We hire out small inspection ROVs to harbours, dive firms and fish farms, and thruster motors are what comes back broken most. I want our own underwater thruster motor: bare, with no propeller or nozzle, for about 3,000 units a year. The vehicles land in silt, get driven through sand, and half our customers never rinse them. They work in salt water down to 100 m. Aim for the middle of the market: it has to earn its keep over many hires, but it is still a wear part that we swap.

It runs on our existing reversible sensorless three-phase controller (60 A) from 3 to 6 lithium cells. I need 300 rpm/V, 980 W at 22.2 V in bursts and about half that for the rest of a shift, 9 kg of propeller thrust (88 N) in either direction, and IP28. I'd like 500 running hours before the bearings need changing, and our own workshop must be able to change them. Keep it under 500 g without propeller, leads and plug, within 55 mm diameter except where the leads come out, and within 75 mm from the bracket to the tip of the propeller pin.

The rest of the vehicle is fixed. The bracket is a flat plate with four M4 screws on a 30 mm circle, which enter 4 to 6 mm, so nothing may stick out of the mounting face. The propeller hub takes four M3 screws on a 27 mm circle, entering up to 7 mm. It centres on an 11 mm boss, 5 mm high, with a plain 5 mm pin that ends 11 mm above the propeller face, and leaves 1.5 mm free between the boss and its pin hole. Each phase lead is 3.5 mm across and 300 mm long, and passes its own hull gland to a keyed plug with 5 mm bullets in the dry hull.

**Design reasoning**

**What the motor has to carry**

980 W at 22.2 V is 44 A. At 300 rpm/V the torque constant is 60 / (2π × 300) = 0.032 N m/A, so the peak torque is 1.4 N m. Speed without load is 6,660 rpm at 22.2 V, and 7,560 rpm on six full cells at 25.2 V. The propeller pushes or pulls with 88 N along the axis. I also allow for a side knock of the same size at the propeller face.

**Keeping water out, or letting it in**

A dry motor needs a shaft seal. At 100 m the water stands at 1 MPa, which on an 8 mm shaft is 50 N of extra thrust, and the seal lip would run in sand. One worn lip drowns the motor. I let the water in instead and seal each piece that can't stand it. The copper is potted in epoxy, and the magnets are coated and lie under an epoxy liner. Water then also cools the motor.

An outrunner suits this. At a gap radius of about 21 mm, 1.4 N m needs 67 N round the gap, or 0.020 MPa over a 25 mm core. An inrunner in the same can, with a 26 mm rotor, would need 0.053 MPa. The outer ring also holds the magnets: at 7,560 rpm each 3.15 g magnet presses outward with 44 N, into steel and not against its glue. A geared inrunner would add wet gears.

**Iron, magnets and copper inside 50 mm**

I choose a 50 mm can. From outside inward come a 1.65 mm steel wall, a glue line, 2.1 mm magnets, a 0.7 mm gap and a 41 mm core. Two coats on the stator and the liner on the magnets leave 0.35 mm clear.

With twelve teeth and fourteen poles the winding factor is 0.933. I estimate 0.14 mWb a pole from N42SH magnets. Half of that through the ring wall is 0.07 mWb / (1.65 × 25 mm²) = 1.7 T, before leakage. Ten poles would ask for 2.4 T, which mild steel can't carry. A 3.6 mm tooth runs at about 1.56 T and the 2 mm yoke at 1.4 T. The core is 71 sheets of 0.35 mm, 24.85 mm high.

Nine turns a tooth, in delta, give 36 × 0.933 × 0.14 mWb × 7 = 0.033 V s/rad at the crest. Averaged over the controller's 60 degree steps, that is 304 rpm/V. Five turns in star would come to about 316 rpm/V and need 1.3 mm wire, which is stiff round so narrow a tooth. Nine turns of 1 mm wire fill the slot. A phase takes about 2.6 m, so 57 mΩ, or 38 mΩ between two leads. At 44 A that is 74 W with cold copper. To carry it off with a 5 K rise takes 3.5 g/s of water, or 0.28 m/s through four 2 mm vents in the cap. Water enters at the seam between base and rotor.

**Sand at the seam and the vents**

The seam is open by 0.5 mm. Behind it, a 45 mm lip on the base runs inside a plastic end ring of 45.4 mm bore. That 0.2 mm gap is the sieve: a grain that passes it also passes the 0.35 mm further in. From the sizes' tolerances alone the gap lies between 0.12 and 0.26 mm, so the order holds against the drawn 0.35 mm, provided a mandrel on the shaft centres the end ring while its glue sets. Bearing play and the tolerances of the resin skins still have to be worked in. Five faces set the seam, each held to 0.03 mm either way. With the front bearing's width and internal play also at their worst, I estimate that 0.15 mm remains.

The vents are the other way in. Left open, they would pass grains of 2 mm, above all when the motor stands still, and these can jam in the 0.35 mm gap. So a strip of nylon mesh with 0.2 mm openings lies in a groove of the cap behind them. It is bonded at its edges, and the spin presses it on to the wall. Its 0.12 mm threads leave (0.2 / 0.32)² = 0.39 of each vent open, so the cooling water has to pass the openings at 0.72 m/s.

**Thrust both ways**

Plain polymer bushes like water, but an 8 mm shaft rubs at 3.2 m/s at top speed, and their wear would soon use up the 0.2 mm at the lip. I take two sealed stainless ball bearings, 8 × 16 × 5, with their centres 38.5 mm apart. Thrust toward the base goes from the cap's hub through the shaft's collar into the front bearing. Thrust away from it goes through a circlip and a shim into the rear one. The shim is picked for 0.1 mm of end play. Either bearing sees 88 N, 0.19 of a static rating of about 470 N, which I must confirm with the supplier. The side knock puts 88 × 49 / 38.5 = 112 N across the front one, about a quarter of that rating.

The pull away from the base passes from cap to shaft by a press fit with retaining compound and a short knurl. Over 11 mm of seat it is 88 / (π × 8 × 11) = 0.32 MPa, where such compounds are rated for 10 or more on steel. The circlip bears on its groove at 18 MPa, and 316 yields at about 205. Motor torque never enters the shaft: it goes from magnets to ring to cap to propeller. The side knock bends the shaft at the relief groove below its collar with 88 × 9 N mm on 7.6 mm, 18 MPa, or 54 with a notch factor of 3.

Two flutes past the rear bearing and a groove in the mounting face flood and drain the tube between the bearings, so depth puts no pressure difference across either one. The little air in their grease is still squeezed, and some water will get in. The groove is 1 mm deep, so it also passes grains of 1 mm, while only about 0.5 mm is clear between circlip and bearing and 0.8 mm between shaft and bracket. It has to become 0.3 mm deep, so that what gets in can't jam there.

**Pieces and how they are made**

The base is one piece of 6061, with the bearing tube integral. A die casting would still need all its seats turned, and 3,000 a year hardly pays for the die. So it is turned in two set-ups, milled, tapped and anodised. The M4 holes are blind, 8.1 mm deep under a 9 mm floor, so neither water nor a screw reaches the resin. A 17 mm recess keeps shaft and circlip above the mounting face.

The rotor is split by material. The ring must be magnetic: it is mild steel, turned from tube and electrocoated inside and out. The cap needs threads that last and little weight, so it is anodised 6061. A bell all in steel would be heavier, with bare threads to rust. The ring is pressed and bonded on the cap's spigot, and epoxy in two facing grooves sets as a locking ring. The shaft is 316, turned and ground.

The sheets number 213,000 a year and call for a progressive die. The end ring is moulded in PBT-GF30, since its fourteen fingers would be slow to mill. Fingers on cap and end ring space the magnets.

**Leads**

Three 12 AWG leads, 300 mm long but drawn short, leave through an EPDM grommet in a notch that is open above, so they come down together with the wound core. The grommet is hollow. Potting resin fills it and grips 10 mm of each jacket, which is both seal and strain relief.

**Assembly and service**

The core is stacked, powder coated, wound and spliced, then lowered on to the base and potted. The bearings go in after that. The bell is built apart: cap, mesh, shaft, ring, end ring, then magnets laid from inside, then the liner. It goes over the stator in a fixture, because the magnets pull hard. Shim, circlip and plug finish the job. To change bearings, the workshop takes the motor off its bracket, removes the circlip, draws off the rotor and pulls both bearings by their bores. With the rotor off, the mesh can be brushed clean.

**Check against the brief**

- 300 rpm/V: 304 calculated from an estimated flux; to be tested.
- 980 W bursts, half power for a shift: 74 W and about 29 W of cold copper loss, since a propeller at half power still takes 0.5^(2/3) = 0.63 of the torque and current. Hot copper, iron loss and water drag add to that and must be worked out; temperature to be tested in water.
- 88 N either way: met by calculation along the path from cap to base, subject to the bearing's rating. Whether a propeller gets 88 N out of 980 W is to be tested.
- Diameter: met, 50 mm; only grommet and leads stand outside. Length: met, 66 mm.
- Mass: met by estimate. Core 115, copper 54, base 55, ring 60, magnets 44, cap 36 and shaft 25 g make 389 g; resin, bearings and small parts bring it to about 430 g, which leaves 70 g for the anodes.
- Silt and sand: not shown yet between stator and magnets. The lip's gap passes at most 0.26 mm when centred and the mesh 0.2 mm, but the 0.35 mm further in has no worst case yet. Not met at the rear bearing, until the drain groove is shallower. How much cooling water the mesh costs, and how soon silt clogs mesh and groove, is to be tested.
- Salt water that is never rinsed off: not met, since the seats of shaft and bearings will corrode, and so will a scratched ring.
- IP28: with bracket and propeller on, nothing thicker than 1 mm can enter, which meets the first digit with its 12.5 mm probe; lasting immersion and 100 m are to be tested.
- 500 hours: I estimate 2,100 at full thrust in clean grease. Salt water will shorten that, since it pits 440C; to be tested, and below 500 the bearings need a more resistant steel.
- Bearing change in our workshop: met, with a puller, the rotor fixture and a set of shims.
- Controller: met, 44 A at 22.2 V against 60 A. On full cells the same propeller would draw about 44 × (25.2 / 22.2)² = 57 A, which is still within the controller's 60 A but more than the motor is laid out for; I must ask whether the controller can cap it at 44 A.
- Bracket, propeller, leads and plug: met. The M4 holes are tapped 7 mm deep for screws of up to 6, and a propeller screw 7 mm deep ends 1.4 mm above the resin. The step and root radius under the pin end 1 mm above the boss, within the 1.5 mm that the hub leaves.
- Cost: not costed; to be worked out before release.

The weak spots come from my own choices. Stainless shaft and bearings sit in bare aluminium seats with only compound between, so unrinsed motors will corrode there first. Base and cap each need a zinc anode in metal contact with them, since the greased bearings don't surely connect the two; sizes, places and fixings have to be worked out. The base's anode may also have to protect the bracket, which the M4 screws connect to it, and the cap's must stay tight and balanced as it wastes away. They are two more parts for the workshop to renew. They protect the seats only under water, so the half of the customers who never rinse can still bring back corroded ones. That stays open: the seats need an insulating layer, such as sealed hard anodising, and the cap a hold that doesn't cut it as the knurl would. A deep scratch in the ring's coat will rust, so the ring needs zinc plating underneath. A damaged winding can't be repaired, because the stator is potted.

The model that follows has neither the anodes, the insulated seats, the cap's new hold, the plated ring nor the shallower drain groove yet. All of them have to be in it before I can release the motor for production.

design.py (build123d, millimetres) builds the pieces and their assembly, and ends with product, the parts list, where each made piece names the folder of its shop programs. Its other words: bodies: what moves as one, the first standing still; joins: how the copies of a body hold; joints: a tree, each at 0 in the pose drawn; flexible: thin and springy; cables: drawn only; order: each copy with the way it comes from, and how far; show: about six seconds of the product at work; in_place: wound, tied or threaded where it sits; carries: the load of its use; yearly: how many are made in a year; spec: the ratings, loads, sizes and flows of such a product; drives: what moves each axis; tools: tool points with their payload; tolerances: datums, sizes and fits that matter, by piece.

FILE: design.py
"""Flooded thruster motor: a brushless outrunner of 12 teeth and 14 poles, 300 rpm/V, 980 W."""
import math
from functools import cache

from build123d import *


# Outside
CAN_D = 50
BASE_H = 13
FOOT_CHAMFER = 2
RUNNING_GAP = 0.5
RING_H = 31.5
CAP_H = 10
CAP_CHAMFER = 1
SEAM_CHAMFER = 0.15
BOSS_D, BOSS_H = 11, 5
BOSS_CHAMFER = 0.4
BOSS_ROOT = 0.4
TIP_D, TIP_H = 5, 6
TIP_CHAMFER = 0.5
TIP_ROOT = 0.6
SHOULDER_H = 0.4  # the shaft's chamfered step stands so far above the boss
PROP_THREAD, PROP_CIRCLE, PROP_HOLES, PROP_ANGLE = 3, 27, 4, 13  # M3, for the propeller's hub; its screws enter 4.5 to 7, with thread lock
PROP_SINK = 3.6
VENT_D, VENT_Z, VENTS, VENT_ANGLE = 2, 3.2, 4, 4  # air and water leave here
VENT_SINK = 2.3
LEAD_IN = 0.3

RING_Z = BASE_H + RUNNING_GAP
CAP_Z = RING_Z + RING_H
FACE_Z = CAP_Z + CAP_H

# Bearings: two of size 688, C3. The front one takes thrust toward the base and the rear one thrust away from it: 88 N is 0.19 of the static rating
SHAFT_D, BEARING_D, BEARING_W = 8, 16, 5
INNER_LAND, OUTER_LAND = 10.6, 13.8  # outside of the inner ring, bore of the outer ring
SEAL_SET_BACK, BALL_D, RACE_DEPTH, RING_EDGE = 0.3, 1.6, 0.35, 0.2

# Base
FLOOR = 9
POCKET_D = 43  # holds the coils' ends and the resin
LIP_D, LIP_H = 45, 2.5  # runs in the rotor's end ring, and centres the potting sleeve
HUB_D = 20.5  # its top is the core's shoulder
CORE_BORE, CORE_FLAT = 19, 9.1  # the flat, measured from the axis, carries the torque
GLUE_GAP, FLAT_PLAY = 0.04, 0.08  # a side; the glue fills both
TUBE_D = CORE_BORE - 2 * GLUE_GAP
TUBE_FLAT = CORE_FLAT - FLAT_PLAY
TUBE_TOP, TUBE_BORE = 47, 14
NOSE_D = 18  # round the front bearing the tube steps down inside the flat, so that the seat's wall is even
RECESS_D, RECESS_H = 17, 3.5  # keeps the circlip above the mounting face
MOUNT_THREAD, MOUNT_CIRCLE, MOUNT_HOLES, MOUNT_ANGLE = 4, 30, 4, 45  # M4, blind; the vehicle's screws enter 4 to 6, with thread lock
MOUNT_CORE, MOUNT_TAPPED, MOUNT_DRILLED, MOUNT_SINK = 3.3, 7, 8.1, 4.6
BEARING_SEAT = BEARING_D - 0.01  # a light press fit, ISO class M6
FLUTE_W, FLUTE_R, FLUTE_TOP = 3, 7.8, 10  # two flutes past the rear bearing flood and drain the tube, so that no pressure stands on the seals
DRAIN_H = 1  # a groove in the mounting face keeps them open under a bracket
FRONT_Z = TUBE_TOP - BEARING_W
REAR_TOP = RECESS_H + BEARING_W
LIP_TOP = BASE_H + LIP_H

# Stator core
CORE_D, CORE_Z = 41, 17
SHEET, SHEETS = 0.35, 71  # the thinnest electrical steel in stock
TEETH, TOOTH_W = 12, 3.6
YOKE, SHOE = 11.5, 18.9  # from the axis to a slot's floor and to the underside of a tooth's shoe
SLOT_MOUTH, SLOT_CORNER, SHOE_CORNER = 2, 0.4, 0.2
INSULATION, INSULATION_BORE = 0.1, 21
TOOTH_PITCH = 360 / TEETH
CORE_H = SHEET * SHEETS
CORE_TOP = CORE_Z + CORE_H

# Winding: 12 coils of 9 turns, AabBCcaABbcC, in delta, for 300 rpm/V and 0.032 N m/A
WIRE = 1
WIRE_PITCH = 1.25
FIRST_TURN = 11.95  # from the axis, along the tooth
INNER_TURNS, OUTER_TURNS = 6, 3
INNER_LAYER, OUTER_LAYER = 2.5, 3.45  # from the tooth's middle
CROSSING_DROP = (1, 1.2, 1.2)  # below the core the outer layer's turns hang lower, since they cross the inner ones
TIGHT_BEND, WIDE_BEND = 1.2, 8
LINK_Z, LINK_WAY = 12.9, ((13.2, 12), (14.1, 13))  # from a coil to its neighbour: radius, angle from the coil's tooth
CROSS_Z = 11.1  # from a pair of coils to the opposite pair
CROSS_WAY = ((16.5, 45), (15, 85), (15, 125), (13.5, 165))  # radius, angle from the phase's first tooth
TAIL_Z = 9.9  # the tails lie side by side over the floor, and drop into the splices' well
# the three tails on each side, from the hub outward: y of the drop, bend radius, corners (radius, angle from +y) toward the coil
TAIL_WAYS = ((11.5, WIDE_BEND, ((11.8, 40), (11.8, 78), (12.4, 125))), (12.4, TIGHT_BEND, ((14.5, 51),)), (13.4, WIDE_BEND, ((15.8, 40),)))
# first tooth's angle; then for start and end: the side (-1 left, 1 right), and which of its three tails it is
PHASES = {"A": (45, (1, 1), (-1, 0)), "B": (285, (1, 0), (-1, 2)), "C": (165, (-1, 1), (1, 2))}

# Leads
LEAD_D, LEAD_PITCH, LEAD_Z = 3.5, 5, 7  # 12 AWG tinned copper in a polyurethane jacket, to which the resin bonds; on the far side
SPLICE_Y, SPLICE_L, SPLICE_DEPTH = 14.8, 4.6, 3
SLEEVE_D, SLEEVE_L = 4.3, 6.6
EXIT_W, EXIT_H, EXIT_Y, EXIT_CORNER = 17, 8, 16, 2  # notch through the wall, open above, so that the leads come down with the core
WELL_CORNER = 5  # between notch and hub the splices lie in a well of the floor
EXIT_Z = LEAD_Z - EXIT_H / 2
GROMMET_IN, GROMMET_FACE, GROMMET_OUT = 18, 26.5, 36  # from the axis
HOLLOW_W, HOLLOW_H, RESIN_END = 15, 5.2, 31.5  # the grommet is hollow so far; the resin in it grips 10 of each jacket past the sleeve
GROMMET_FLANGE, GROMMET_ROUND = 1, 0.5
GROMMET_SQUEEZE = 0.2  # on each side of the notch
GROMMET_HOLE = LEAD_D - 0.2  # tight on the jackets, it holds the resin in
PLUG_Y = 75  # the leads are 300 long and end in the vehicle's dry hull; drawn short
PLUG_W, PLUG_H, PLUG_L = 28, 10, 24
PLUG_WALL, PLUG_MOUTH, PLUG_KEY = 0.8, 10, 2.5
PIN_D, PIN_PITCH, PIN_L, PIN_SET_BACK = 5, 8, 19, 4
LEADS = (-1, 0, 1)

# Rotor
RING_BORE = 46.7
POLES, MAGNET_W, MAGNET_T, MAGNET_L = 14, 8, 2.1, 25
MAGNET_EDGE, MAGNET_GLUE, MAGNET_PLAY = 0.3, 0.05, 0.2  # chamfer; glue line at the back; room in width and length
MAGNET_D = RING_BORE - 2 * MAGNET_GLUE
MAGNET_BORE = MAGNET_D - 2 * MAGNET_T
SPIGOT_D, SPIGOT_H = RING_BORE + 0.06, 4.5  # pressed into the ring: 0.02 to 0.07 tight on the steel, and 0.04 more over its coat
LOCK_Z, LOCK_W, LOCK_DEPTH = 1, 1, 0.3  # below the seam: facing grooves in spigot and ring, where the epoxy sets as a locking ring
NOTCH_W = MAGNET_W + MAGNET_PLAY  # the fingers between the notches space and drive the magnets
NOTCH_H = CORE_Z + MAGNET_L + MAGNET_PLAY - (CAP_Z - SPIGOT_H)
MOUTH_D, MOUTH_H = 47.3, CORE_Z - RING_Z  # the end ring's seat in the rotor ring
END_RING_D, END_RING_H = MOUTH_D - 2 * MAGNET_GLUE, 3
END_FLANGE, END_FINGER, END_ROOT = 1, 2, 0.3
SAND_GAP = 0.2  # between lip and end ring: a grain that gets in here also passes the 0.35 between the resin skins
SKIRT_BORE = LIP_D + 2 * SAND_GAP
CAP_WALL, CAP_HUB_D = 5, 14
MESH_D, MESH_T, MESH_H = 43, 0.25, 4  # a strip of mesh in a groove behind the vents keeps sand out
MESH_Z = CAP_H - CAP_WALL - MESH_H
COLLAR_D, COLLAR_H = 9.6, 1  # between the cap's hub and the front bearing
JOURNAL_D = SHAFT_D - 0.01  # slides through both bearings with 0.002 to 0.019 of play
SEAT_D = SHAFT_D + 0.025  # centres the cap, 0.007 to 0.025 tight; more would overstrain the thin boss
KNURL_L = 5  # a straight knurl above the collar bites into the cap's thick wall; drawn plain
RELIEF_D, RELIEF_W = 7.6, 1  # for the grinding wheel
SHAFT_Z = 0.8
CENTRE_D, CENTRE_ANGLE = 2, 60  # centre hole in the rear end
CENTRE_DEPTH = CENTRE_D / 2 / math.tan(math.radians(CENTRE_ANGLE / 2))
COLLAR_TOP = TUBE_TOP + COLLAR_H
STEP_Z, SHAFT_TOP = FACE_Z + BOSS_H + SHOULDER_H, FACE_Z + BOSS_H + TIP_H
CAP_HUB_Z = COLLAR_TOP - CAP_Z

# Resin
POTTING_SKIN, LINER_SKIN = 0.1, 0.15  # over the teeth's powder coat, and over the magnets
POTTING_D = CORE_D + 2 * (INSULATION + POTTING_SKIN)
POTTING_TOP = 46.6
LINER_END = 0.5  # past the magnets' ends

# Retainer
SHIM_BORE, SHIM_D, SHIM_T = 8.1, 12, 0.5  # picked from 0.4 to 1 to set the end play
END_PLAY = 0.1
CLIP_GROOVE, CLIP_SLOT, CLIP_T = 7.6, 0.9, 0.8  # DIN 471 for a shaft of 8
CLIP_LUG, CLIP_BACK, CLIP_HOLE, CLIP_LUG_W, CLIP_GAP = 3.2, 1.5, 1.2, 2.4, 1.8
SHIM_Z = RECESS_H - END_PLAY - SHIM_T
CLIP_Z = SHIM_Z - CLIP_T

UP = (Align.CENTER, Align.CENTER, Align.MIN)


def rims(builder, *circles):
    """The round edges about the z axis, each given as (diameter, height)."""
    return [e for e in builder.edges().filter_by(GeomType.CIRCLE) for d, z in circles
            if abs(2 * e.radius - d) < 1e-4 and (e.arc_center - Vector(0, 0, z)).length < 1e-4]


def half_section(*corners):
    """A section to revolve about z, from corners (diameter, height)."""
    return Face(Wire.make_polygon([(d / 2, 0, z) for d, z in corners]))


def groove(d0, d1, z, width):
    """The section of a groove between two diameters, from z upward."""
    return half_section((d0, z), (d1, z), (d1, z + width), (d0, z + width))


def across_leads(y):
    """The plane square to the leads at y; its normal points away from the motor."""
    return Plane(origin=(0, y, LEAD_Z), x_dir=(1, 0, 0), z_dir=(0, 1, 0))


@cache
def lead_channel():
    """The way of the leads, from the hub out through the wall."""
    with BuildPart() as channel:
        with BuildSketch(Plane.XY.offset(EXIT_Z)) as well:
            Rectangle(EXIT_W, EXIT_Y + WELL_CORNER, align=(Align.CENTER, Align.MIN))
            Circle(HUB_D / 2, mode=Mode.SUBTRACT)
            fillet(well.vertices(), WELL_CORNER)
        extrude(amount=LIP_TOP - EXIT_Z)
        with BuildSketch(Plane.XZ.offset(-EXIT_Y)) as notch:
            with Locations((0, EXIT_Z)):
                Rectangle(EXIT_W, LIP_TOP - EXIT_Z, align=(Align.CENTER, Align.MIN))
            fillet(notch.vertices().group_by(Axis.Y)[0], EXIT_CORNER)
        extrude(amount=EXIT_Y - GROMMET_FACE)
    return channel.part


@cache
def make_base():
    channel, nose_z = lead_channel(), FRONT_Z + (TUBE_D - NOSE_D) / 2
    with BuildPart() as base:
        revolve(half_section(
            (RECESS_D, 0), (CAN_D, 0), (CAN_D, BASE_H), (LIP_D, BASE_H), (LIP_D, LIP_TOP), (POCKET_D, LIP_TOP), (POCKET_D, FLOOR),
            (HUB_D, FLOOR), (HUB_D, CORE_Z), (TUBE_D, CORE_Z), (TUBE_D, FRONT_Z), (NOSE_D, nose_z), (NOSE_D, TUBE_TOP),
            (BEARING_SEAT, TUBE_TOP), (BEARING_SEAT, FRONT_Z), (TUBE_BORE, FRONT_Z), (TUBE_BORE, REAR_TOP), (BEARING_SEAT, REAR_TOP),
            (BEARING_SEAT, RECESS_H), (RECESS_D, RECESS_H)), Axis.Z)
        chamfer(rims(base, (CAN_D, 0)), FOOT_CHAMFER)
        chamfer(rims(base, (CAN_D, BASE_H)), SEAM_CHAMFER)
        chamfer(rims(base, (RECESS_D, 0), (BEARING_SEAT, RECESS_H), (BEARING_SEAT, TUBE_TOP), (NOSE_D, TUBE_TOP), (LIP_D, LIP_TOP)), LEAD_IN)
        with Locations((TUBE_FLAT, 0, CORE_Z)):  # the flat that clocks the core
            Box(TUBE_D, TUBE_D, TUBE_TOP, align=(Align.MIN, Align.CENTER, Align.MIN), mode=Mode.SUBTRACT)
        with Locations(Plane.XY.reverse()), PolarLocations(MOUNT_CIRCLE / 2, MOUNT_HOLES, MOUNT_ANGLE):
            CounterSinkHole(MOUNT_THREAD / 2, MOUNT_SINK / 2, MOUNT_TAPPED, 90)
            Hole(MOUNT_CORE / 2, MOUNT_DRILLED)
        with BuildSketch():  # flutes
            SlotCenterToCenter(2 * FLUTE_R, FLUTE_W)
        extrude(amount=FLUTE_TOP, mode=Mode.SUBTRACT)
        Box(FLUTE_W, CAN_D / 2, DRAIN_H, align=(Align.CENTER, Align.MIN, Align.MIN), mode=Mode.SUBTRACT)
        add(channel, mode=Mode.SUBTRACT)
    return base.part


@cache
def make_rotor_cap():
    ceiling, top = CAP_H - CAP_WALL, CAP_H + BOSS_H
    with BuildPart() as cap:
        revolve(half_section(
            (SHAFT_D, CAP_HUB_Z), (CAP_HUB_D, CAP_HUB_Z), (CAP_HUB_D, ceiling), (MESH_D, ceiling), (MESH_D, MESH_Z),
            (MAGNET_BORE, MESH_Z), (MAGNET_BORE, -SPIGOT_H),
            (SPIGOT_D, -SPIGOT_H), (SPIGOT_D, 0), (CAN_D, 0), (CAN_D, CAP_H), (BOSS_D, CAP_H), (BOSS_D, top), (SHAFT_D, top)), Axis.Z)
        chamfer(rims(cap, (CAN_D, CAP_H)), CAP_CHAMFER)
        chamfer(rims(cap, (CAN_D, 0)), SEAM_CHAMFER)
        chamfer(rims(cap, (BOSS_D, top)), BOSS_CHAMFER)
        chamfer(rims(cap, (SPIGOT_D, -SPIGOT_H), (SHAFT_D, CAP_HUB_Z)), LEAD_IN)
        fillet(rims(cap, (BOSS_D, CAP_H)), BOSS_ROOT)
        revolve(groove(SPIGOT_D - 2 * LOCK_DEPTH, CAN_D, -LOCK_Z - LOCK_W, LOCK_W), Axis.Z, mode=Mode.SUBTRACT)
        with BuildSketch(Plane.XY.offset(-SPIGOT_H)):  # a notch for each magnet
            with PolarLocations((MAGNET_BORE + MAGNET_T) / 2, POLES):
                Rectangle(2 * MAGNET_T, NOTCH_W)
        extrude(amount=NOTCH_H, mode=Mode.SUBTRACT)
        with Locations((0, 0, CAP_H)), PolarLocations(PROP_CIRCLE / 2, PROP_HOLES, PROP_ANGLE):
            CounterSinkHole(PROP_THREAD / 2, PROP_SINK / 2, CAP_H, 90)
        with Locations((0, 0, VENT_Z)), PolarLocations(CAN_D / 2, VENTS, VENT_ANGLE), Locations(Rotation(0, 90, 0)):
            CounterSinkHole(VENT_D / 2, VENT_SINK / 2, CAN_D - MAGNET_BORE, 90)
    return cap.part


def make_vent_mesh():
    """A strip of woven mesh, curled into its groove in the cap; drawn plain and closed."""
    with BuildPart() as mesh:
        Cylinder(MESH_D / 2, MESH_H, align=UP)
        Hole(MESH_D / 2 - MESH_T)
    return mesh.part


def make_rotor_ring():
    with BuildPart() as ring:
        Cylinder(CAN_D / 2, RING_H, align=UP)
        Hole(RING_BORE / 2)
        Cylinder(MOUTH_D / 2, MOUTH_H, align=UP, mode=Mode.SUBTRACT)
        chamfer(rims(ring, (CAN_D, 0), (CAN_D, RING_H)), SEAM_CHAMFER)
        chamfer(rims(ring, (MOUTH_D, 0), (RING_BORE, RING_H)), LEAD_IN)
        revolve(groove(MAGNET_BORE, RING_BORE + 2 * LOCK_DEPTH, RING_H - LOCK_Z - LOCK_W, LOCK_W), Axis.Z, mode=Mode.SUBTRACT)
    return ring.part


def between_magnets(d, width):
    """What is left of the ring from the magnets' bore out to d, when a gap of that width is cut for each magnet."""
    with BuildSketch() as fingers:
        Circle(d / 2)
        Circle(MAGNET_BORE / 2, mode=Mode.SUBTRACT)
        with PolarLocations((MAGNET_BORE + MAGNET_T) / 2, POLES):
            Rectangle(2 * MAGNET_T, width, mode=Mode.SUBTRACT)
    return fingers.sketch


@cache
def make_end_ring():
    """Its fingers space the magnets at the open end, and its skirt runs round the base's lip. The magnets stand on z = 0."""
    fingers = between_magnets(MAGNET_D, NOTCH_W)
    with BuildPart() as ring:
        revolve(half_section(
            (MAGNET_BORE, 0), (MAGNET_BORE, -END_FLANGE), (SKIRT_BORE, -END_FLANGE), (SKIRT_BORE, -END_RING_H),
            (END_RING_D, -END_RING_H), (END_RING_D, 0)), Axis.Z)
        chamfer(rims(ring, (SKIRT_BORE, -END_RING_H)), LEAD_IN)
        fillet(rims(ring, (SKIRT_BORE, -END_FLANGE)), END_ROOT)
        extrude(fingers, amount=END_FINGER, dir=(0, 0, 1))
    return ring.part


def make_shaft():
    """Its origin lies in the plane of the mounting face."""
    with BuildPart() as shaft:
        revolve(half_section(
            (0, SHAFT_Z + CENTRE_DEPTH), (CENTRE_D, SHAFT_Z), (JOURNAL_D, SHAFT_Z), (JOURNAL_D, TUBE_TOP), (COLLAR_D, TUBE_TOP),
            (COLLAR_D, COLLAR_TOP), (SEAT_D, COLLAR_TOP), (SEAT_D, STEP_Z), (TIP_D, STEP_Z), (TIP_D, SHAFT_TOP), (0, SHAFT_TOP)), Axis.Z)
        chamfer(rims(shaft, (JOURNAL_D, SHAFT_Z)), LEAD_IN)
        chamfer(rims(shaft, (SEAT_D, STEP_Z)), SHOULDER_H)
        chamfer(rims(shaft, (TIP_D, SHAFT_TOP)), TIP_CHAMFER)
        fillet(rims(shaft, (TIP_D, STEP_Z)), TIP_ROOT)
        for z, width, d in ((CLIP_Z, CLIP_SLOT, CLIP_GROOVE), (TUBE_TOP - RELIEF_W, RELIEF_W, RELIEF_D), (COLLAR_TOP, RELIEF_W, RELIEF_D)):
            revolve(groove(d, COLLAR_D, z, width), Axis.Z, mode=Mode.SUBTRACT)
    return shaft.part


@cache
def make_magnet():
    """Magnetised through its thickness; the two polarities have the same shape."""
    with BuildPart() as magnet:
        with BuildSketch() as section:
            Circle(MAGNET_D / 2)
            Circle(MAGNET_BORE / 2, mode=Mode.SUBTRACT)
            Rectangle(MAGNET_D, MAGNET_W, align=(Align.MIN, Align.CENTER), mode=Mode.INTERSECT)
            chamfer(section.vertices().group_by(Axis.X)[1], MAGNET_EDGE)
        extrude(amount=MAGNET_L)
    return magnet.part


def make_magnet_liner():
    """Epoxy, poured round a mandrel that sits on the shaft: it covers the magnets and fills the gaps between them, from fingers to fingers."""
    bore, ribs = MAGNET_BORE - 2 * LINER_SKIN, between_magnets(RING_BORE, MAGNET_W)
    with BuildPart() as liner:
        with BuildSketch(Plane.XY.offset(END_FINGER)):
            add(ribs)
        extrude(amount=CAP_Z - SPIGOT_H - CORE_Z - END_FINGER)
        revolve(groove(bore, MAGNET_BORE, -LINER_END, MAGNET_L + 2 * LINER_END), Axis.Z)
    return liner.part


def spot(x, y, z, angle=0.0):
    return Vector(x, y, z).rotate(Axis.Z, angle)


def slot_corners(lining=0.0):
    """One winding slot about +x as corners (x, y, radius); its mouth runs out past the core. lining makes it smaller all round."""
    flank = math.radians(TOOTH_PITCH / 2)
    floor, side, shoe, mouth = YOKE + lining, TOOTH_W / 2 + lining, SHOE - lining, SLOT_MOUTH / 2 - lining
    under_shoe = spot(shoe, -side, 0, TOOTH_PITCH / 2)
    half = [(floor, floor * math.tan(flank) - side / math.cos(flank), SLOT_CORNER - lining),
            (under_shoe.X, under_shoe.Y, SLOT_CORNER - lining),
            (shoe / math.cos(flank) - mouth * math.tan(flank), mouth, SHOE_CORNER + lining),
            (CORE_D / 2 + SLOT_MOUTH / 2, mouth, SLOT_CORNER)]
    return [(x, -y, radius) for x, y, radius in half] + half[::-1]


@cache
def slot_outline(lining=0.0):
    corners = slot_corners(lining)
    with BuildSketch() as slot:
        Polygon(*[(x, y) for x, y, _ in corners], align=None)
        for x, y, radius in corners:
            fillet(slot.vertices().sort_by_distance((x, y))[0], radius)
    return slot.sketch


@cache
def core_outline(lining=0.0):
    with BuildSketch() as outline:
        Circle(CORE_D / 2 + lining)
        with PolarLocations(0, TEETH):
            add(slot_outline(lining), mode=Mode.SUBTRACT)
    return outline.sketch


def bore_outline(d, flat):
    with BuildSketch() as bore:
        Circle(d / 2)
        with Locations((flat, 0)):
            Rectangle(d, d, align=(Align.MIN, Align.CENTER), mode=Mode.SUBTRACT)
    return bore.sketch


def make_lamination():
    outline, bore = core_outline(), bore_outline(CORE_BORE, CORE_FLAT)
    with BuildPart() as lamination:
        with BuildSketch():
            add(outline)
            add(bore, mode=Mode.SUBTRACT)
        extrude(amount=SHEET)
    return lamination.part


@cache
def make_core_insulation():
    """Epoxy powder, fused on the slots, the teeth's tips and both end faces of the stack."""
    coated, bare = core_outline(INSULATION), core_outline()
    with BuildPart() as coat:
        with BuildSketch(Plane.XY.offset(-INSULATION)):
            add(coated)
            Circle(INSULATION_BORE / 2, mode=Mode.SUBTRACT)
        extrude(amount=CORE_H + 2 * INSULATION)
        extrude(bare, amount=CORE_H, dir=(0, 0, 1), mode=Mode.SUBTRACT)
    return coat.part


def coil_legs(angle, hand):
    """Where the wire passes the slots beside one tooth, up and down by turns, each with the drop of its turn. hand: 1 or -1."""
    inner = [(FIRST_TURN + k * WIRE_PITCH, INNER_LAYER, 0) for k in range(INNER_TURNS)]
    outer = [(inner[-1][0] - (k + 0.5) * WIRE_PITCH, OUTER_LAYER, CROSSING_DROP[k]) for k in range(OUTER_TURNS)]
    return [(spot(x, side * hand * layer, 0, angle), drop) for x, layer, drop in inner + outer for side in (1, -1)]


def coil_corners(angle, hand, start_z, end_z):
    """One coil as corners (point, bend radius); two corners make each half-round end turn."""
    legs = coil_legs(angle, hand)
    corners = [(legs[0][0] + Vector(0, 0, start_z), TIGHT_BEND)]
    for k, ((a, _), (b, drop)) in enumerate(zip(legs, legs[1:])):
        radius = (b - a).length / 2
        z = CORE_Z - radius - drop if k % 2 else CORE_TOP + radius
        corners += [(a + Vector(0, 0, z), radius), (b + Vector(0, 0, z), radius)]
    return corners + [(legs[-1][0] + Vector(0, 0, end_z), TIGHT_BEND)]


def tail_corners(side, tail):
    """From the floor of a splice up out of the well and toward the coil. The innermost tails go half round the hub to the middle splice."""
    x = side * (WIRE_PITCH / 2, LEAD_PITCH - WIRE_PITCH / 2, LEAD_PITCH + WIRE_PITCH / 2)[tail]
    y, bend, way = TAIL_WAYS[tail]
    return [(Vector(x, SPLICE_Y + SPLICE_DEPTH, LEAD_Z), 0), (Vector(x, y, LEAD_Z), TIGHT_BEND), (Vector(x, y, TAIL_Z), TIGHT_BEND),
            *[(spot(0, radius, TAIL_Z, -side * angle), bend) for radius, angle in way]]


def wire_corners(phase):
    """One phase, wound from one length of wire: two neighbouring coils, then the opposite two."""
    first, start, end = PHASES[phase]
    head, tail = tail_corners(*start), tail_corners(*end)[::-1]
    second = first + 180
    links = [(spot(radius, 0, LINK_Z, tooth + angle), TIGHT_BEND) for tooth, (radius, angle) in zip((first, second), LINK_WAY)]
    return [
        *head,
        *coil_corners(first, -1, TAIL_Z, LINK_Z),
        links[0],
        *coil_corners(first + TOOTH_PITCH, 1, LINK_Z, CROSS_Z),
        *[(spot(radius, 0, CROSS_Z, first + angle), WIDE_BEND) for radius, angle in CROSS_WAY],
        *coil_corners(second, 1, CROSS_Z, LINK_Z),
        links[1],
        *coil_corners(second + TOOTH_PITCH, -1, LINK_Z, TAIL_Z),
        *tail]


def wire_path(phase):
    """The wire's centre line as straights and arcs, in the order of winding."""
    corners = wire_corners(phase)
    edges, here = [], corners[0][0]
    for (before, _), (corner, radius), (after, _) in zip(corners, corners[1:], corners[2:]):
        way_in, way_out = (corner - before).normalized(), (after - corner).normalized()
        set_back = radius * math.tan(math.radians(way_in.get_angle(way_out)) / 2)
        start, end = corner - way_in * set_back, corner + way_out * set_back
        if (start - here).length > 1e-6:
            edges += [Edge.make_line(here, start), Edge.make_tangent_arc(start, way_in, end)]
        else:  # the second half of an end turn
            edges[-1] = Edge.make_three_point_arc(edges[-1] @ 0, start, end)
        here = end
    return edges + [Edge.make_line(here, corners[-1][0])]


@cache
def make_winding(phase):
    path = Wire(wire_path(phase))
    with BuildPart() as winding:
        with BuildSketch(Plane(origin=path @ 0, z_dir=path % 0)):
            Circle(WIRE / 2)
        sweep(path=path)
    return winding.part


def make_splice():
    """A copper ferrule, run full of solder: two winding ends come in from the front, and lap the lead's strands from behind."""
    with BuildPart() as splice:
        Cylinder(LEAD_D / 2, SPLICE_L, align=UP)
        with GridLocations(WIRE_PITCH, 0, 2, 1):
            Cylinder(WIRE / 2, SPLICE_DEPTH, align=UP, mode=Mode.SUBTRACT)
    return splice.part


def make_splice_sleeve():
    with BuildPart() as sleeve:
        Cylinder(SLEEVE_D / 2, SLEEVE_L, align=UP)
        Hole(LEAD_D / 2)
    return sleeve.part


@cache
def grommet_body():
    """The grommet without its hollow and holes; its two flanges take the base's wall between them. The motor's axis is its z axis."""
    neck_w, flange_w, flange_h = EXIT_W + 2 * GROMMET_SQUEEZE, EXIT_W + 2 * GROMMET_FLANGE, EXIT_H + 2 * GROMMET_FLANGE
    with BuildPart() as body:
        with BuildSketch(across_leads(GROMMET_IN)):  # flanges
            RectangleRounded(flange_w, flange_h, GROMMET_FLANGE)
        extrude(amount=GROMMET_FACE - GROMMET_IN)
        fillet(body.faces().sort_by(Axis.Y)[-1].edges(), GROMMET_ROUND)
        revolve(half_section((0, 0), (CAN_D, 0), (CAN_D, BASE_H), (POCKET_D, BASE_H), (POCKET_D, FLOOR), (0, FLOOR)), Axis.Z, mode=Mode.SUBTRACT)
        with BuildSketch(across_leads(GROMMET_IN)) as neck:  # as moulded, round at the notch's floor
            Rectangle(neck_w, EXIT_H)
            fillet(neck.vertices().group_by(Axis.Y)[-1], EXIT_CORNER)
        extrude(amount=GROMMET_FACE - GROMMET_ROUND - GROMMET_IN)
        with BuildSketch(across_leads(GROMMET_FACE)):  # bend guard
            RectangleRounded(neck_w, EXIT_H, EXIT_CORNER)
        extrude(amount=GROMMET_OUT - GROMMET_FACE)
        fillet(body.faces().sort_by(Axis.Y)[-1].edges(), GROMMET_ROUND)
    return body.part


@cache
def grommet_hollow():
    with BuildPart() as hollow:
        with BuildSketch(across_leads(GROMMET_IN)):
            SlotOverall(HOLLOW_W, HOLLOW_H)
        extrude(amount=RESIN_END - GROMMET_IN)
    return hollow.part


@cache
def make_lead_grommet():
    body, hollow = grommet_body(), grommet_hollow()
    with BuildPart() as grommet:
        add(body)
        add(hollow, mode=Mode.SUBTRACT)
        with BuildSketch(across_leads(RESIN_END)):
            with GridLocations(LEAD_PITCH, 0, len(LEADS), 1):
                Circle(GROMMET_HOLE / 2)
        extrude(amount=GROMMET_OUT - RESIN_END, mode=Mode.SUBTRACT)
    return grommet.part


def make_stator_potting():
    """Epoxy, poured under vacuum in a split sleeve that closes on the base's lip: it fills pocket, channel, grommet and slots, and covers core and coils."""
    base, grommet, hollow, coated = make_base(), grommet_body(), grommet_hollow(), core_outline(INSULATION)
    windings = [make_winding(phase) for phase in PHASES]
    with BuildPart() as potting:
        add(lead_channel())
        revolve(half_section((0, EXIT_Z), (LIP_D, EXIT_Z), (LIP_D, LIP_TOP - LEAD_IN), (LIP_D - 2 * LEAD_IN, LIP_TOP), (0, LIP_TOP)), Axis.Z, mode=Mode.INTERSECT)
        revolve(half_section(
            (HUB_D, FLOOR), (POCKET_D, FLOOR), (POCKET_D, LIP_TOP), (POTTING_D, LIP_TOP), (POTTING_D, POTTING_TOP), (NOSE_D, POTTING_TOP),
            (NOSE_D, CORE_TOP), (INSULATION_BORE, CORE_TOP), (INSULATION_BORE, CORE_Z), (HUB_D, CORE_Z)), Axis.Z)
        add([base, grommet], mode=Mode.SUBTRACT)
        add(hollow)
        with BuildSketch(Plane.XY.offset(CORE_Z - INSULATION)):
            add(coated)
            Circle(INSULATION_BORE / 2, mode=Mode.SUBTRACT)
        extrude(amount=CORE_H + 2 * INSULATION, mode=Mode.SUBTRACT)
        with Locations(across_leads(SPLICE_Y)), GridLocations(LEAD_PITCH, 0, len(LEADS), 1):
            Cylinder(SLEEVE_D / 2, SLEEVE_L, align=UP, mode=Mode.SUBTRACT)
            Cylinder(LEAD_D / 2, GROMMET_OUT - SPLICE_Y, align=UP, mode=Mode.SUBTRACT)
        add(windings, mode=Mode.SUBTRACT)
    return potting.part


def make_inner_ring():
    with BuildPart() as ring:
        Cylinder(INNER_LAND / 2, BEARING_W, align=UP)
        Hole(SHAFT_D / 2)
        chamfer(rims(ring, (SHAFT_D, 0), (SHAFT_D, BEARING_W)), RING_EDGE)
        with Locations((0, 0, BEARING_W / 2)):  # raceway
            Torus((INNER_LAND + BALL_D) / 2 - RACE_DEPTH, BALL_D / 2, mode=Mode.SUBTRACT)
    return ring.part


def make_outer_ring():
    """With the balls and both seals."""
    with BuildPart() as ring:
        revolve(half_section(
            (OUTER_LAND, 0), (BEARING_D, 0), (BEARING_D, BEARING_W), (OUTER_LAND, BEARING_W), (OUTER_LAND, BEARING_W - SEAL_SET_BACK),
            (INNER_LAND, BEARING_W - SEAL_SET_BACK), (INNER_LAND, SEAL_SET_BACK), (OUTER_LAND, SEAL_SET_BACK)), Axis.Z)
        chamfer(rims(ring, (BEARING_D, 0), (BEARING_D, BEARING_W)), RING_EDGE)
        with Locations((0, 0, BEARING_W / 2)):  # the balls' track
            Torus((INNER_LAND + BALL_D) / 2 - RACE_DEPTH, BALL_D / 2)
    return ring.part


def make_shim():
    with BuildPart() as shim:
        Cylinder(SHIM_D / 2, SHIM_T, align=UP)
        Hole(SHIM_BORE / 2)
    return shim.part


def make_circlip():
    inner = CLIP_GROOVE / 2
    across = (CLIP_GAP + CLIP_LUG_W) / 2  # from the middle to a plier hole
    down = math.sqrt((inner + CLIP_LUG - CLIP_HOLE) ** 2 - across**2)
    with BuildPart() as clip:
        with BuildSketch() as flat:
            with Locations((0, 0.2 * CLIP_BACK)):
                Circle(inner + 0.8 * CLIP_BACK)  # off centre: the ring thins toward its lugs
            with Locations((-across, -0.6 * inner), (across, -0.6 * inner)):
                Rectangle(CLIP_LUG_W, inner + CLIP_LUG, align=(Align.CENTER, Align.MAX))
            Circle(inner + CLIP_LUG, mode=Mode.INTERSECT)
            Circle(inner, mode=Mode.SUBTRACT)
            Rectangle(CLIP_GAP, inner + 2 * CLIP_LUG, align=(Align.CENTER, Align.MAX), mode=Mode.SUBTRACT)
            fillet(flat.vertices(), 0.15 * CLIP_BACK)
            with Locations((-across, -down), (across, -down)):
                Circle(CLIP_HOLE / 2, mode=Mode.SUBTRACT)
        extrude(amount=CLIP_T)
    return clip.part


def make_plug_shell():
    """Along z from its back; two cut corners at one end key it."""
    with BuildPart() as shell:
        with BuildSketch() as outline:
            Rectangle(PLUG_W, PLUG_H)
            chamfer(outline.vertices().group_by(Axis.X)[-1], PLUG_KEY)
            fillet(outline.vertices(), 1.5 * PLUG_WALL)
        extrude(amount=PLUG_L)
        with BuildSketch(Plane.XY.offset(PLUG_L)):
            offset(outline.sketch, -PLUG_WALL)
        extrude(amount=-PLUG_MOUTH, mode=Mode.SUBTRACT)
        with GridLocations(PIN_PITCH, 0, len(LEADS), 1):
            Hole(PIN_D / 2)
    return shell.part


def make_plug_pin():
    """Its solder cup ends inside the shell; the cup and the pin's slits are left out"""
    with BuildPart() as pin:
        Cylinder(PIN_D / 2, PIN_L, align=UP)
        fillet(pin.edges().sort_by(Axis.Z)[-1], PIN_D / 4)
    return pin.part


if __name__ == "__main__":
    lamination, magnet = make_lamination(), make_magnet()
    at_magnets = [Location((0, 0, CORE_Z), (0, 0, k * 360 / POLES)) for k in range(POLES)]
    splice, sleeve, pin = make_splice(), make_splice_sleeve(), make_plug_pin()
    at_splices = [Location((k * LEAD_PITCH, SPLICE_Y, LEAD_Z), (-90, 0, 0)) for k in LEADS]
    at_pins = [Location((k * PIN_PITCH, PLUG_Y + PIN_SET_BACK, PLUG_H / 2), (-90, 0, 0)) for k in LEADS]
    assembly = Compound(children=[
        Location((0, 0, 0)) * make_base(),  # Base-1
        *[Location((0, 0, CORE_Z + k * SHEET)) * lamination for k in range(SHEETS)],  # Stator lamination
        Location((0, 0, CORE_Z)) * make_core_insulation(),  # Core insulation-1
        Location((0, 0, 0)) * make_winding("A"),  # Stator winding A-1
        Location((0, 0, 0)) * make_winding("B"),  # Stator winding B-1
        Location((0, 0, 0)) * make_winding("C"),  # Stator winding C-1
        *[place * splice for place in at_splices],  # Splice
        *[place * sleeve for place in at_splices],  # Splice sleeve
        Location((0, 0, 0)) * make_lead_grommet(),  # Lead grommet-1
        Location((0, 0, 0)) * make_stator_potting(),  # Stator potting-1
        Location((0, 0, FRONT_Z)) * make_outer_ring(),  # Front bearing outer ring-1
        Location((0, 0, FRONT_Z)) * make_inner_ring(),  # Front bearing inner ring-1
        Location((0, 0, RECESS_H)) * make_outer_ring(),  # Rear bearing outer ring-1
        Location((0, 0, RECESS_H)) * make_inner_ring(),  # Rear bearing inner ring-1
        Location((0, 0, CAP_Z)) * make_rotor_cap(),  # Rotor cap-1
        Location((0, 0, CAP_Z + MESH_Z)) * make_vent_mesh(),  # Vent mesh-1
        Location((0, 0, 0)) * make_shaft(),  # Shaft-1
        Location((0, 0, RING_Z)) * make_rotor_ring(),  # Rotor ring-1
        Location((0, 0, CORE_Z)) * make_end_ring(),  # Rotor end ring-1
        *[place * magnet for place in at_magnets[::2]],  # Rotor magnet north
        *[place * magnet for place in at_magnets[1::2]],  # Rotor magnet south
        Location((0, 0, CORE_Z)) * make_magnet_liner(),  # Magnet liner-1
        Location((0, 0, SHIM_Z)) * make_shim(),  # Shim-1
        Location((0, 0, CLIP_Z)) * make_circlip(),  # Circlip-1
        Location((0, PLUG_Y, PLUG_H / 2), (-90, 0, 0)) * make_plug_shell(),  # Plug shell-1
        *[place * pin for place in at_pins],  # Plug pin
    ])


def copies(name, count):
    return [f"{name}-{k + 1}" for k in range(count)]


LAMINATIONS = copies("Stator lamination", SHEETS)
MAGNETS = [f"Rotor magnet {pole}-{k + 1}" for k in range(POLES // 2) for pole in ("north", "south")]  # in their order round the ring
SPLICES, SLEEVES, PINS = (copies(name, len(LEADS)) for name in ("Splice", "Splice sleeve", "Plug pin"))
WINDINGS = {phase: f"Stator winding {phase}-1" for phase in PHASES}
BEARING = {"bought": "stainless ball bearing S688-2RS C3, 8 x 16 x 5, sealed, marine grease", "material": "stainless steel 440C", "finish": "stainless steel"}
PLUG = "keyed plug, 3 poles, 5 mm bullets, 60 A lasting"  # the bullets pass the hull's glands one by one, and then click into the shell
BELOW, ABOVE, BEHIND = [0, 0, -1], [0, 0, 1], [0, 1, 0]
RPM = 6660  # without load, at 22.2 V


def inward(k):
    """The way from magnet k's place toward the axis, until it is clear of the fingers and the end ring."""
    return [round(value, 3) for value in spot(-1.5 * MAGNET_T, 0, 0, k * 360 / POLES)]


product = {
    "name": "Flooded brushless underwater thruster motor",
    "yearly": 3000,
    "pieces": {
        "Base": {"folder": "base", "material": "aluminium 6061-T6", "finish": "black anodised"},
        "Rotor cap": {"folder": "rotor_cap", "material": "aluminium 6061-T6", "finish": "black anodised"},
        "Rotor ring": {"folder": "rotor_ring", "material": "mild steel S235", "finish": "black paint"},  # an electrocoat
        "Rotor end ring": {"folder": "rotor_end_ring", "material": "PBT-GF30", "finish": "black plastic"},
        "Shaft": {"folder": "shaft", "material": "stainless steel 316", "finish": "stainless steel"},
        "Stator lamination": {"folder": "stator_lamination", "material": "electrical steel M270-35A", "finish": "grey steel"},
        # the wire is enamelled, class H, and is rigid once it is potted
        **{f"Stator winding {phase}": {"folder": f"stator_winding_{phase.lower()}", "material": "copper", "finish": "copper", "flexible": True} for phase in PHASES},
        "Lead grommet": {"folder": "lead_grommet", "material": "rubber EPDM", "finish": "black rubber"},
        **{f"Rotor magnet {pole}": {"bought": f"neodymium arc magnet N42SH, 25 x 8 x 2.1, {pole} pole inside, epoxy coated",
                                    "material": "neodymium", "finish": "black paint", "grams": 3.15} for pole in ("north", "south")},
        "Core insulation": {"bought": "epoxy resin for fluid-bed insulation, class F", "material": "epoxy resin", "finish": "green plastic", "grams": 1.5},
        "Stator potting": {"bought": "two-part epoxy potting resin", "material": "epoxy resin", "finish": "clear", "grams": 22},
        "Magnet liner": {"bought": "two-part epoxy coating resin", "material": "epoxy resin", "finish": "clear", "grams": 2},
        "Vent mesh": {"bought": "woven nylon mesh, openings 0.2, threads 0.12, in a strip 4 wide", "material": "PA6", "finish": "black plastic", "grams": 0.1, "flexible": True},
        "Splice": {"bought": "solder splice terminal for 12 AWG, 60 A", "material": "copper", "finish": "copper", "grams": 0.3},
        "Splice sleeve": {"bought": "adhesive-lined heat-shrink sleeve 4.8", "material": "polyolefin", "finish": "black plastic", "grams": 0.03},
        **{f"{end} bearing outer ring": {**BEARING, "grams": 2.6} for end in ("Front", "Rear")},
        **{f"{end} bearing inner ring": {**BEARING, "grams": 1.4} for end in ("Front", "Rear")},
        "Shim": {"bought": "shim washer 8 x 12 x 0.5, stainless A4", "material": "stainless steel 316", "finish": "stainless steel", "grams": 0.25},
        "Circlip": {"bought": "stainless shaft circlip DIN 471 8 x 0.8, groove 7.6 x 0.9", "material": "stainless spring steel 301", "finish": "stainless steel", "grams": 0.24, "flexible": True},
        "Plug shell": {"bought": PLUG, "material": "PA6", "finish": "yellow plastic", "grams": 4},
        "Plug pin": {"bought": PLUG, "material": "brass, gold plated", "finish": "gold", "grams": 2},
    },
    "bodies": {
        "stator": ["Base-1"],
        "rotor": ["Rotor cap-1", "Vent mesh-1", "Rotor ring-1", "Rotor end ring-1", "Shaft-1", *MAGNETS, "Magnet liner-1", "Front bearing inner ring-1",
                  "Rear bearing inner ring-1", "Shim-1", "Circlip-1"],
    },
    "joins": [
        *[[sheet, "Base-1", "glue"] for sheet in LAMINATIONS],
        *[[a, b, "glue"] for a, b in zip(LAMINATIONS, LAMINATIONS[1:])],  # bonding varnish
        *[["Core insulation-1", sheet, "glue"] for sheet in (LAMINATIONS[0], LAMINATIONS[-1])],  # fused on to every sheet
        *[["Stator potting-1", other, "glue"] for other in ("Base-1", "Core insulation-1", *WINDINGS.values(), *SLEEVES)],
        *[[WINDINGS[phase], SPLICES[1 + side * bool(tail)], "solder"] for phase, (_, *ends) in PHASES.items() for side, tail in ends],
        *[[sleeve, splice, "glue"] for sleeve, splice in zip(SLEEVES, SPLICES)],  # shrunk on over their hot-melt lining
        ["Lead grommet-1", "Stator potting-1", "glue"],  # the resin sets in its hollow and over its inner flange
        *[[f"{end} bearing outer ring-1", "Base-1", "press"] for end in ("Front", "Rear")],  # wet with jointing compound, which seals the bare seats
        ["Shaft-1", "Rotor cap-1", "press"],  # on a knurl, with retaining compound
        ["Rotor ring-1", "Rotor cap-1", "press"],  # also bonded, with a ring of epoxy in the facing grooves
        ["Rotor end ring-1", "Rotor ring-1", "glue"],
        *[[magnet, other, "glue"] for magnet in MAGNETS for other in ("Rotor ring-1", "Rotor cap-1")],
        *[["Magnet liner-1", other, "glue"] for other in ("Rotor ring-1", "Rotor end ring-1", "Rotor cap-1")],
        ["Circlip-1", "Shaft-1", "snap"],  # spread with pliers and let into its groove
        ["Vent mesh-1", "Rotor cap-1", "snap"],  # springs into its groove; also bonded at its edges
    ],
    "joints": [{"name": "spin", "type": "hinge", "on": "stator", "moves": "rotor", "at": [0, 0, TUBE_TOP], "axis": ABOVE}],
    # all three windings act on the fourteen magnets; the peak follows from 44 A, the rated torque is an estimate for running in water
    "drives": [{"joint": "spin", "by": ["Stator winding A-1", "Rotor ring-1"], "rated": 0.9, "peak": 1.4, "speed": RPM * 6, "brake": False}],
    "tools": [{"on": "Rotor cap-1", "at": [0, 0, FACE_Z], "payload_kg": 9}],  # no mass but the propeller's thrust, along the axis either way
    # Supply: one rail of 11.1 to 25.2 V, 44 A at the peak, from the vehicle's battery through its fuse and main switch.
    # Motor: the vehicle's reversible sensorless controller (6 cells, 60 A) feeds the plug, and cuts the drive on signal loss or stall.
    # Plug pins 1, 2 and 3 -> 12 AWG leads -> splices 1 (B and C), 2 (A and B) and 3 (C and A): the three corners of the delta.
    # The motor has no brake, encoder, sensor or fan, and no cable crosses the joint.
    "cables": [{"d": LEAD_D, "finish": "black rubber", "through": [
        ["stator", [k * LEAD_PITCH, SPLICE_Y + SPLICE_L, LEAD_Z], BEHIND],
        ["stator", [k * LEAD_PITCH, GROMMET_OUT, LEAD_Z], BEHIND],
        ["stator", [k * PIN_PITCH, PLUG_Y, PLUG_H / 2], BEHIND],
        ["stator", [k * PIN_PITCH, PLUG_Y + PIN_SET_BACK, PLUG_H / 2], BEHIND]]} for k in LEADS],
    "order": [
        {"group": "wound core", "steps": [
            {"put": LAMINATIONS[:1]},
            *[{"put": [sheet], "from": ABOVE, "travel": 5} for sheet in LAMINATIONS[1:]],
            {"put": ["Core insulation-1"], "in_place": "poured"},  # the hot stack is dipped in powder
            *[{"put": [winding], "in_place": "wound"} for winding in WINDINGS.values()],
            *[{"put": [copy], "from": BEHIND, "travel": 12} for pair in zip(SPLICES, SLEEVES) for copy in pair]]},
        {"put": ["Base-1"]},
        {"put": ["@wound core", "Lead grommet-1"], "from": ABOVE, "travel": 45},  # the grommet is on the leads, and they come down into the open notch
        {"put": ["Stator potting-1"], "in_place": "poured"},
        {"put": ["Front bearing outer ring-1", "Front bearing inner ring-1"], "from": ABOVE, "travel": 10},
        {"put": ["Rear bearing outer ring-1", "Rear bearing inner ring-1"], "from": BELOW, "travel": 15},
        {"group": "bell", "steps": [
            {"put": ["Rotor cap-1"]},
            {"put": ["Vent mesh-1"], "from": BELOW, "travel": 15},
            {"put": ["Shaft-1"], "from": BELOW, "travel": 30},
            {"put": ["Rotor ring-1"], "from": BELOW, "travel": 50},
            {"put": ["Rotor end ring-1"], "from": BELOW, "travel": 25},  # with its fingers facing the cap's
            *[{"put": [magnet], "path": [inward(k), [0, 0, -45]]} for k, magnet in enumerate(MAGNETS)],  # laid on their glue from inside, north and south by turns
            {"put": ["Magnet liner-1"], "in_place": "poured"}]},
        {"put": ["@bell"], "from": ABOVE, "travel": 50},
        *[{"put": [copy], "from": BELOW, "travel": 10} for copy in ("Shim-1", "Circlip-1")],
        {"put": ["Plug shell-1", *PINS], "from": BEHIND, "travel": 20},  # the leads are soldered into the bullets first
    ],
    "show": [
        {"move": {"spin": 360}, "seconds": 1.5},
        {"move": {"spin": 1440}, "seconds": 2.5, "steady": True},
        {"move": {"spin": 720}, "seconds": 2},
    ],
    "tolerances": {
        # the bearing seats are drawn at the middle of M6, so their band is JS6 about the drawn size; the plane faces set the running gap and the end play
        "Base": {"general": "ISO 2768-mK", "datums": [[POCKET_D / 2, 0, 0], [0, -BEARING_SEAT / 2, REAR_TOP - 2]], "features": [
            {"at": [0, -BEARING_SEAT / 2, REAR_TOP - 2], "size": "JS6", "ra": 0.8},
            {"at": [0, -BEARING_SEAT / 2, FRONT_Z + 2], "size": "JS6", "position": 0.03, "ra": 0.8},
            {"at": [0, -TUBE_D / 2, CORE_Z + CORE_H / 2], "size": "h7", "position": 0.03},
            {"at": [0, -LIP_D / 2, BASE_H + 1], "size": "h7", "position": 0.03},
            {"at": [TUBE_FLAT, 0, CORE_Z + CORE_H / 2], "place": 0.03},
            {"at": [0, -(LIP_D + CAN_D) / 4, BASE_H], "place": 0.03},
            {"at": [0, -(POCKET_D + LIP_D - 2 * LEAD_IN) / 4, LIP_TOP], "place": 0.05},
            *[{"at": [0, -(TUBE_BORE + BEARING_D) / 4, z], "place": 0.03} for z in (REAR_TOP, FRONT_Z)]]},
        "Shaft": {"general": "ISO 2768-mK", "datums": [[(SHAFT_D + COLLAR_D) / 4, 0, TUBE_TOP], [JOURNAL_D / 2, 0, FRONT_Z]], "features": [
            {"at": [JOURNAL_D / 2, 0, FRONT_Z], "size": "h6", "ra": 0.4},
            {"at": [SEAT_D / 2, 0, FACE_Z + BOSS_H / 2], "size": "h6", "position": 0.02, "ra": 0.8},
            {"at": [(SHAFT_D + COLLAR_D) / 4, 0, COLLAR_TOP], "place": 0.03},
            {"at": [(CLIP_GROOVE + JOURNAL_D) / 4, 0, CLIP_Z], "place": 0.03}]},
        "Rotor cap": {"general": "ISO 2768-mK", "datums": [[(SHAFT_D + CAP_HUB_D) / 4, 0, CAP_HUB_Z], [SHAFT_D / 2, 0, CAP_H]], "features": [
            {"at": [SHAFT_D / 2, 0, CAP_H], "size": "H6", "ra": 0.8},
            {"at": [SPIGOT_D / 2, 0, -LOCK_Z / 2], "size": "js7", "position": 0.03},
            {"at": [(SPIGOT_D + CAN_D) / 4, 0, 0], "place": 0.03},
            {"at": [(MAGNET_BORE + MAGNET_T) / 2, 0, NOTCH_H - SPIGOT_H], "place": 0.05},
            *[{"at": [(MAGNET_BORE + MAGNET_T) / 2, side * NOTCH_W / 2, NOTCH_H / 2 - SPIGOT_H], "place": 0.05} for side in (1, -1)]]},
        "Rotor ring": {"general": "ISO 2768-mK", "datums": [[(CAN_D + RING_BORE) / 4, 0, RING_H], [RING_BORE / 2, 0, RING_H / 2]], "features": [
            {"at": [RING_BORE / 2, 0, RING_H / 2], "size": "H7", "ra": 1.6},
            {"at": [MOUTH_D / 2, 0, MOUTH_H / 2], "size": "H8", "position": 0.03},
            *[{"at": [d / 2, 0, z], "place": 0.03} for d, z in (((CAN_D + MOUTH_D) / 2, 0), ((RING_BORE + MOUTH_D) / 2, MOUTH_H))]]},
        "Rotor end ring": {"datums": [[(MAGNET_BORE + MAGNET_T) / 2, 0, 0], [END_RING_D / 2, 0, -END_FLANGE]], "features": [
            {"at": [END_RING_D / 2, 0, -END_FLANGE], "size": [-0.15, 0.1]},
            {"at": [SKIRT_BORE / 2, 0, -(END_FLANGE + END_RING_H) / 2], "size": [-0.15, 0.1]}]},
        # one punch cuts the bore and its flat, so the bore's band holds for both
        "Stator lamination": {"datums": [[-(CORE_BORE / 2 + YOKE) / 2, 0, 0], [-CORE_BORE / 2, 0, SHEET / 2]], "features": [
            {"at": [-CORE_BORE / 2, 0, SHEET / 2], "size": "JS10"}]},
    },
    "carries": [{"on": ["Rotor cap-1"], "newtons": 88}],
    "spec": {
        "size": [CAN_D, None, SHAFT_TOP],
        "grams": 430,
        "volts": 22.2, "watts": 980, "ip": 28, "rpm": RPM, "use": "underwater, salt water",  # water runs through it; the plug stays dry
        "mates": [["Rotor cap-1", f"PCD {PROP_CIRCLE}"], ["Base-1", f"PCD {MOUNT_CIRCLE}"]],
        "loads": [{"on": "Rotor cap-1", "newtons": 88, "way": ABOVE, "at": [0, 0, FACE_Z]}, {"joint": "spin", "newton_metres": 1.4}],
    },
}
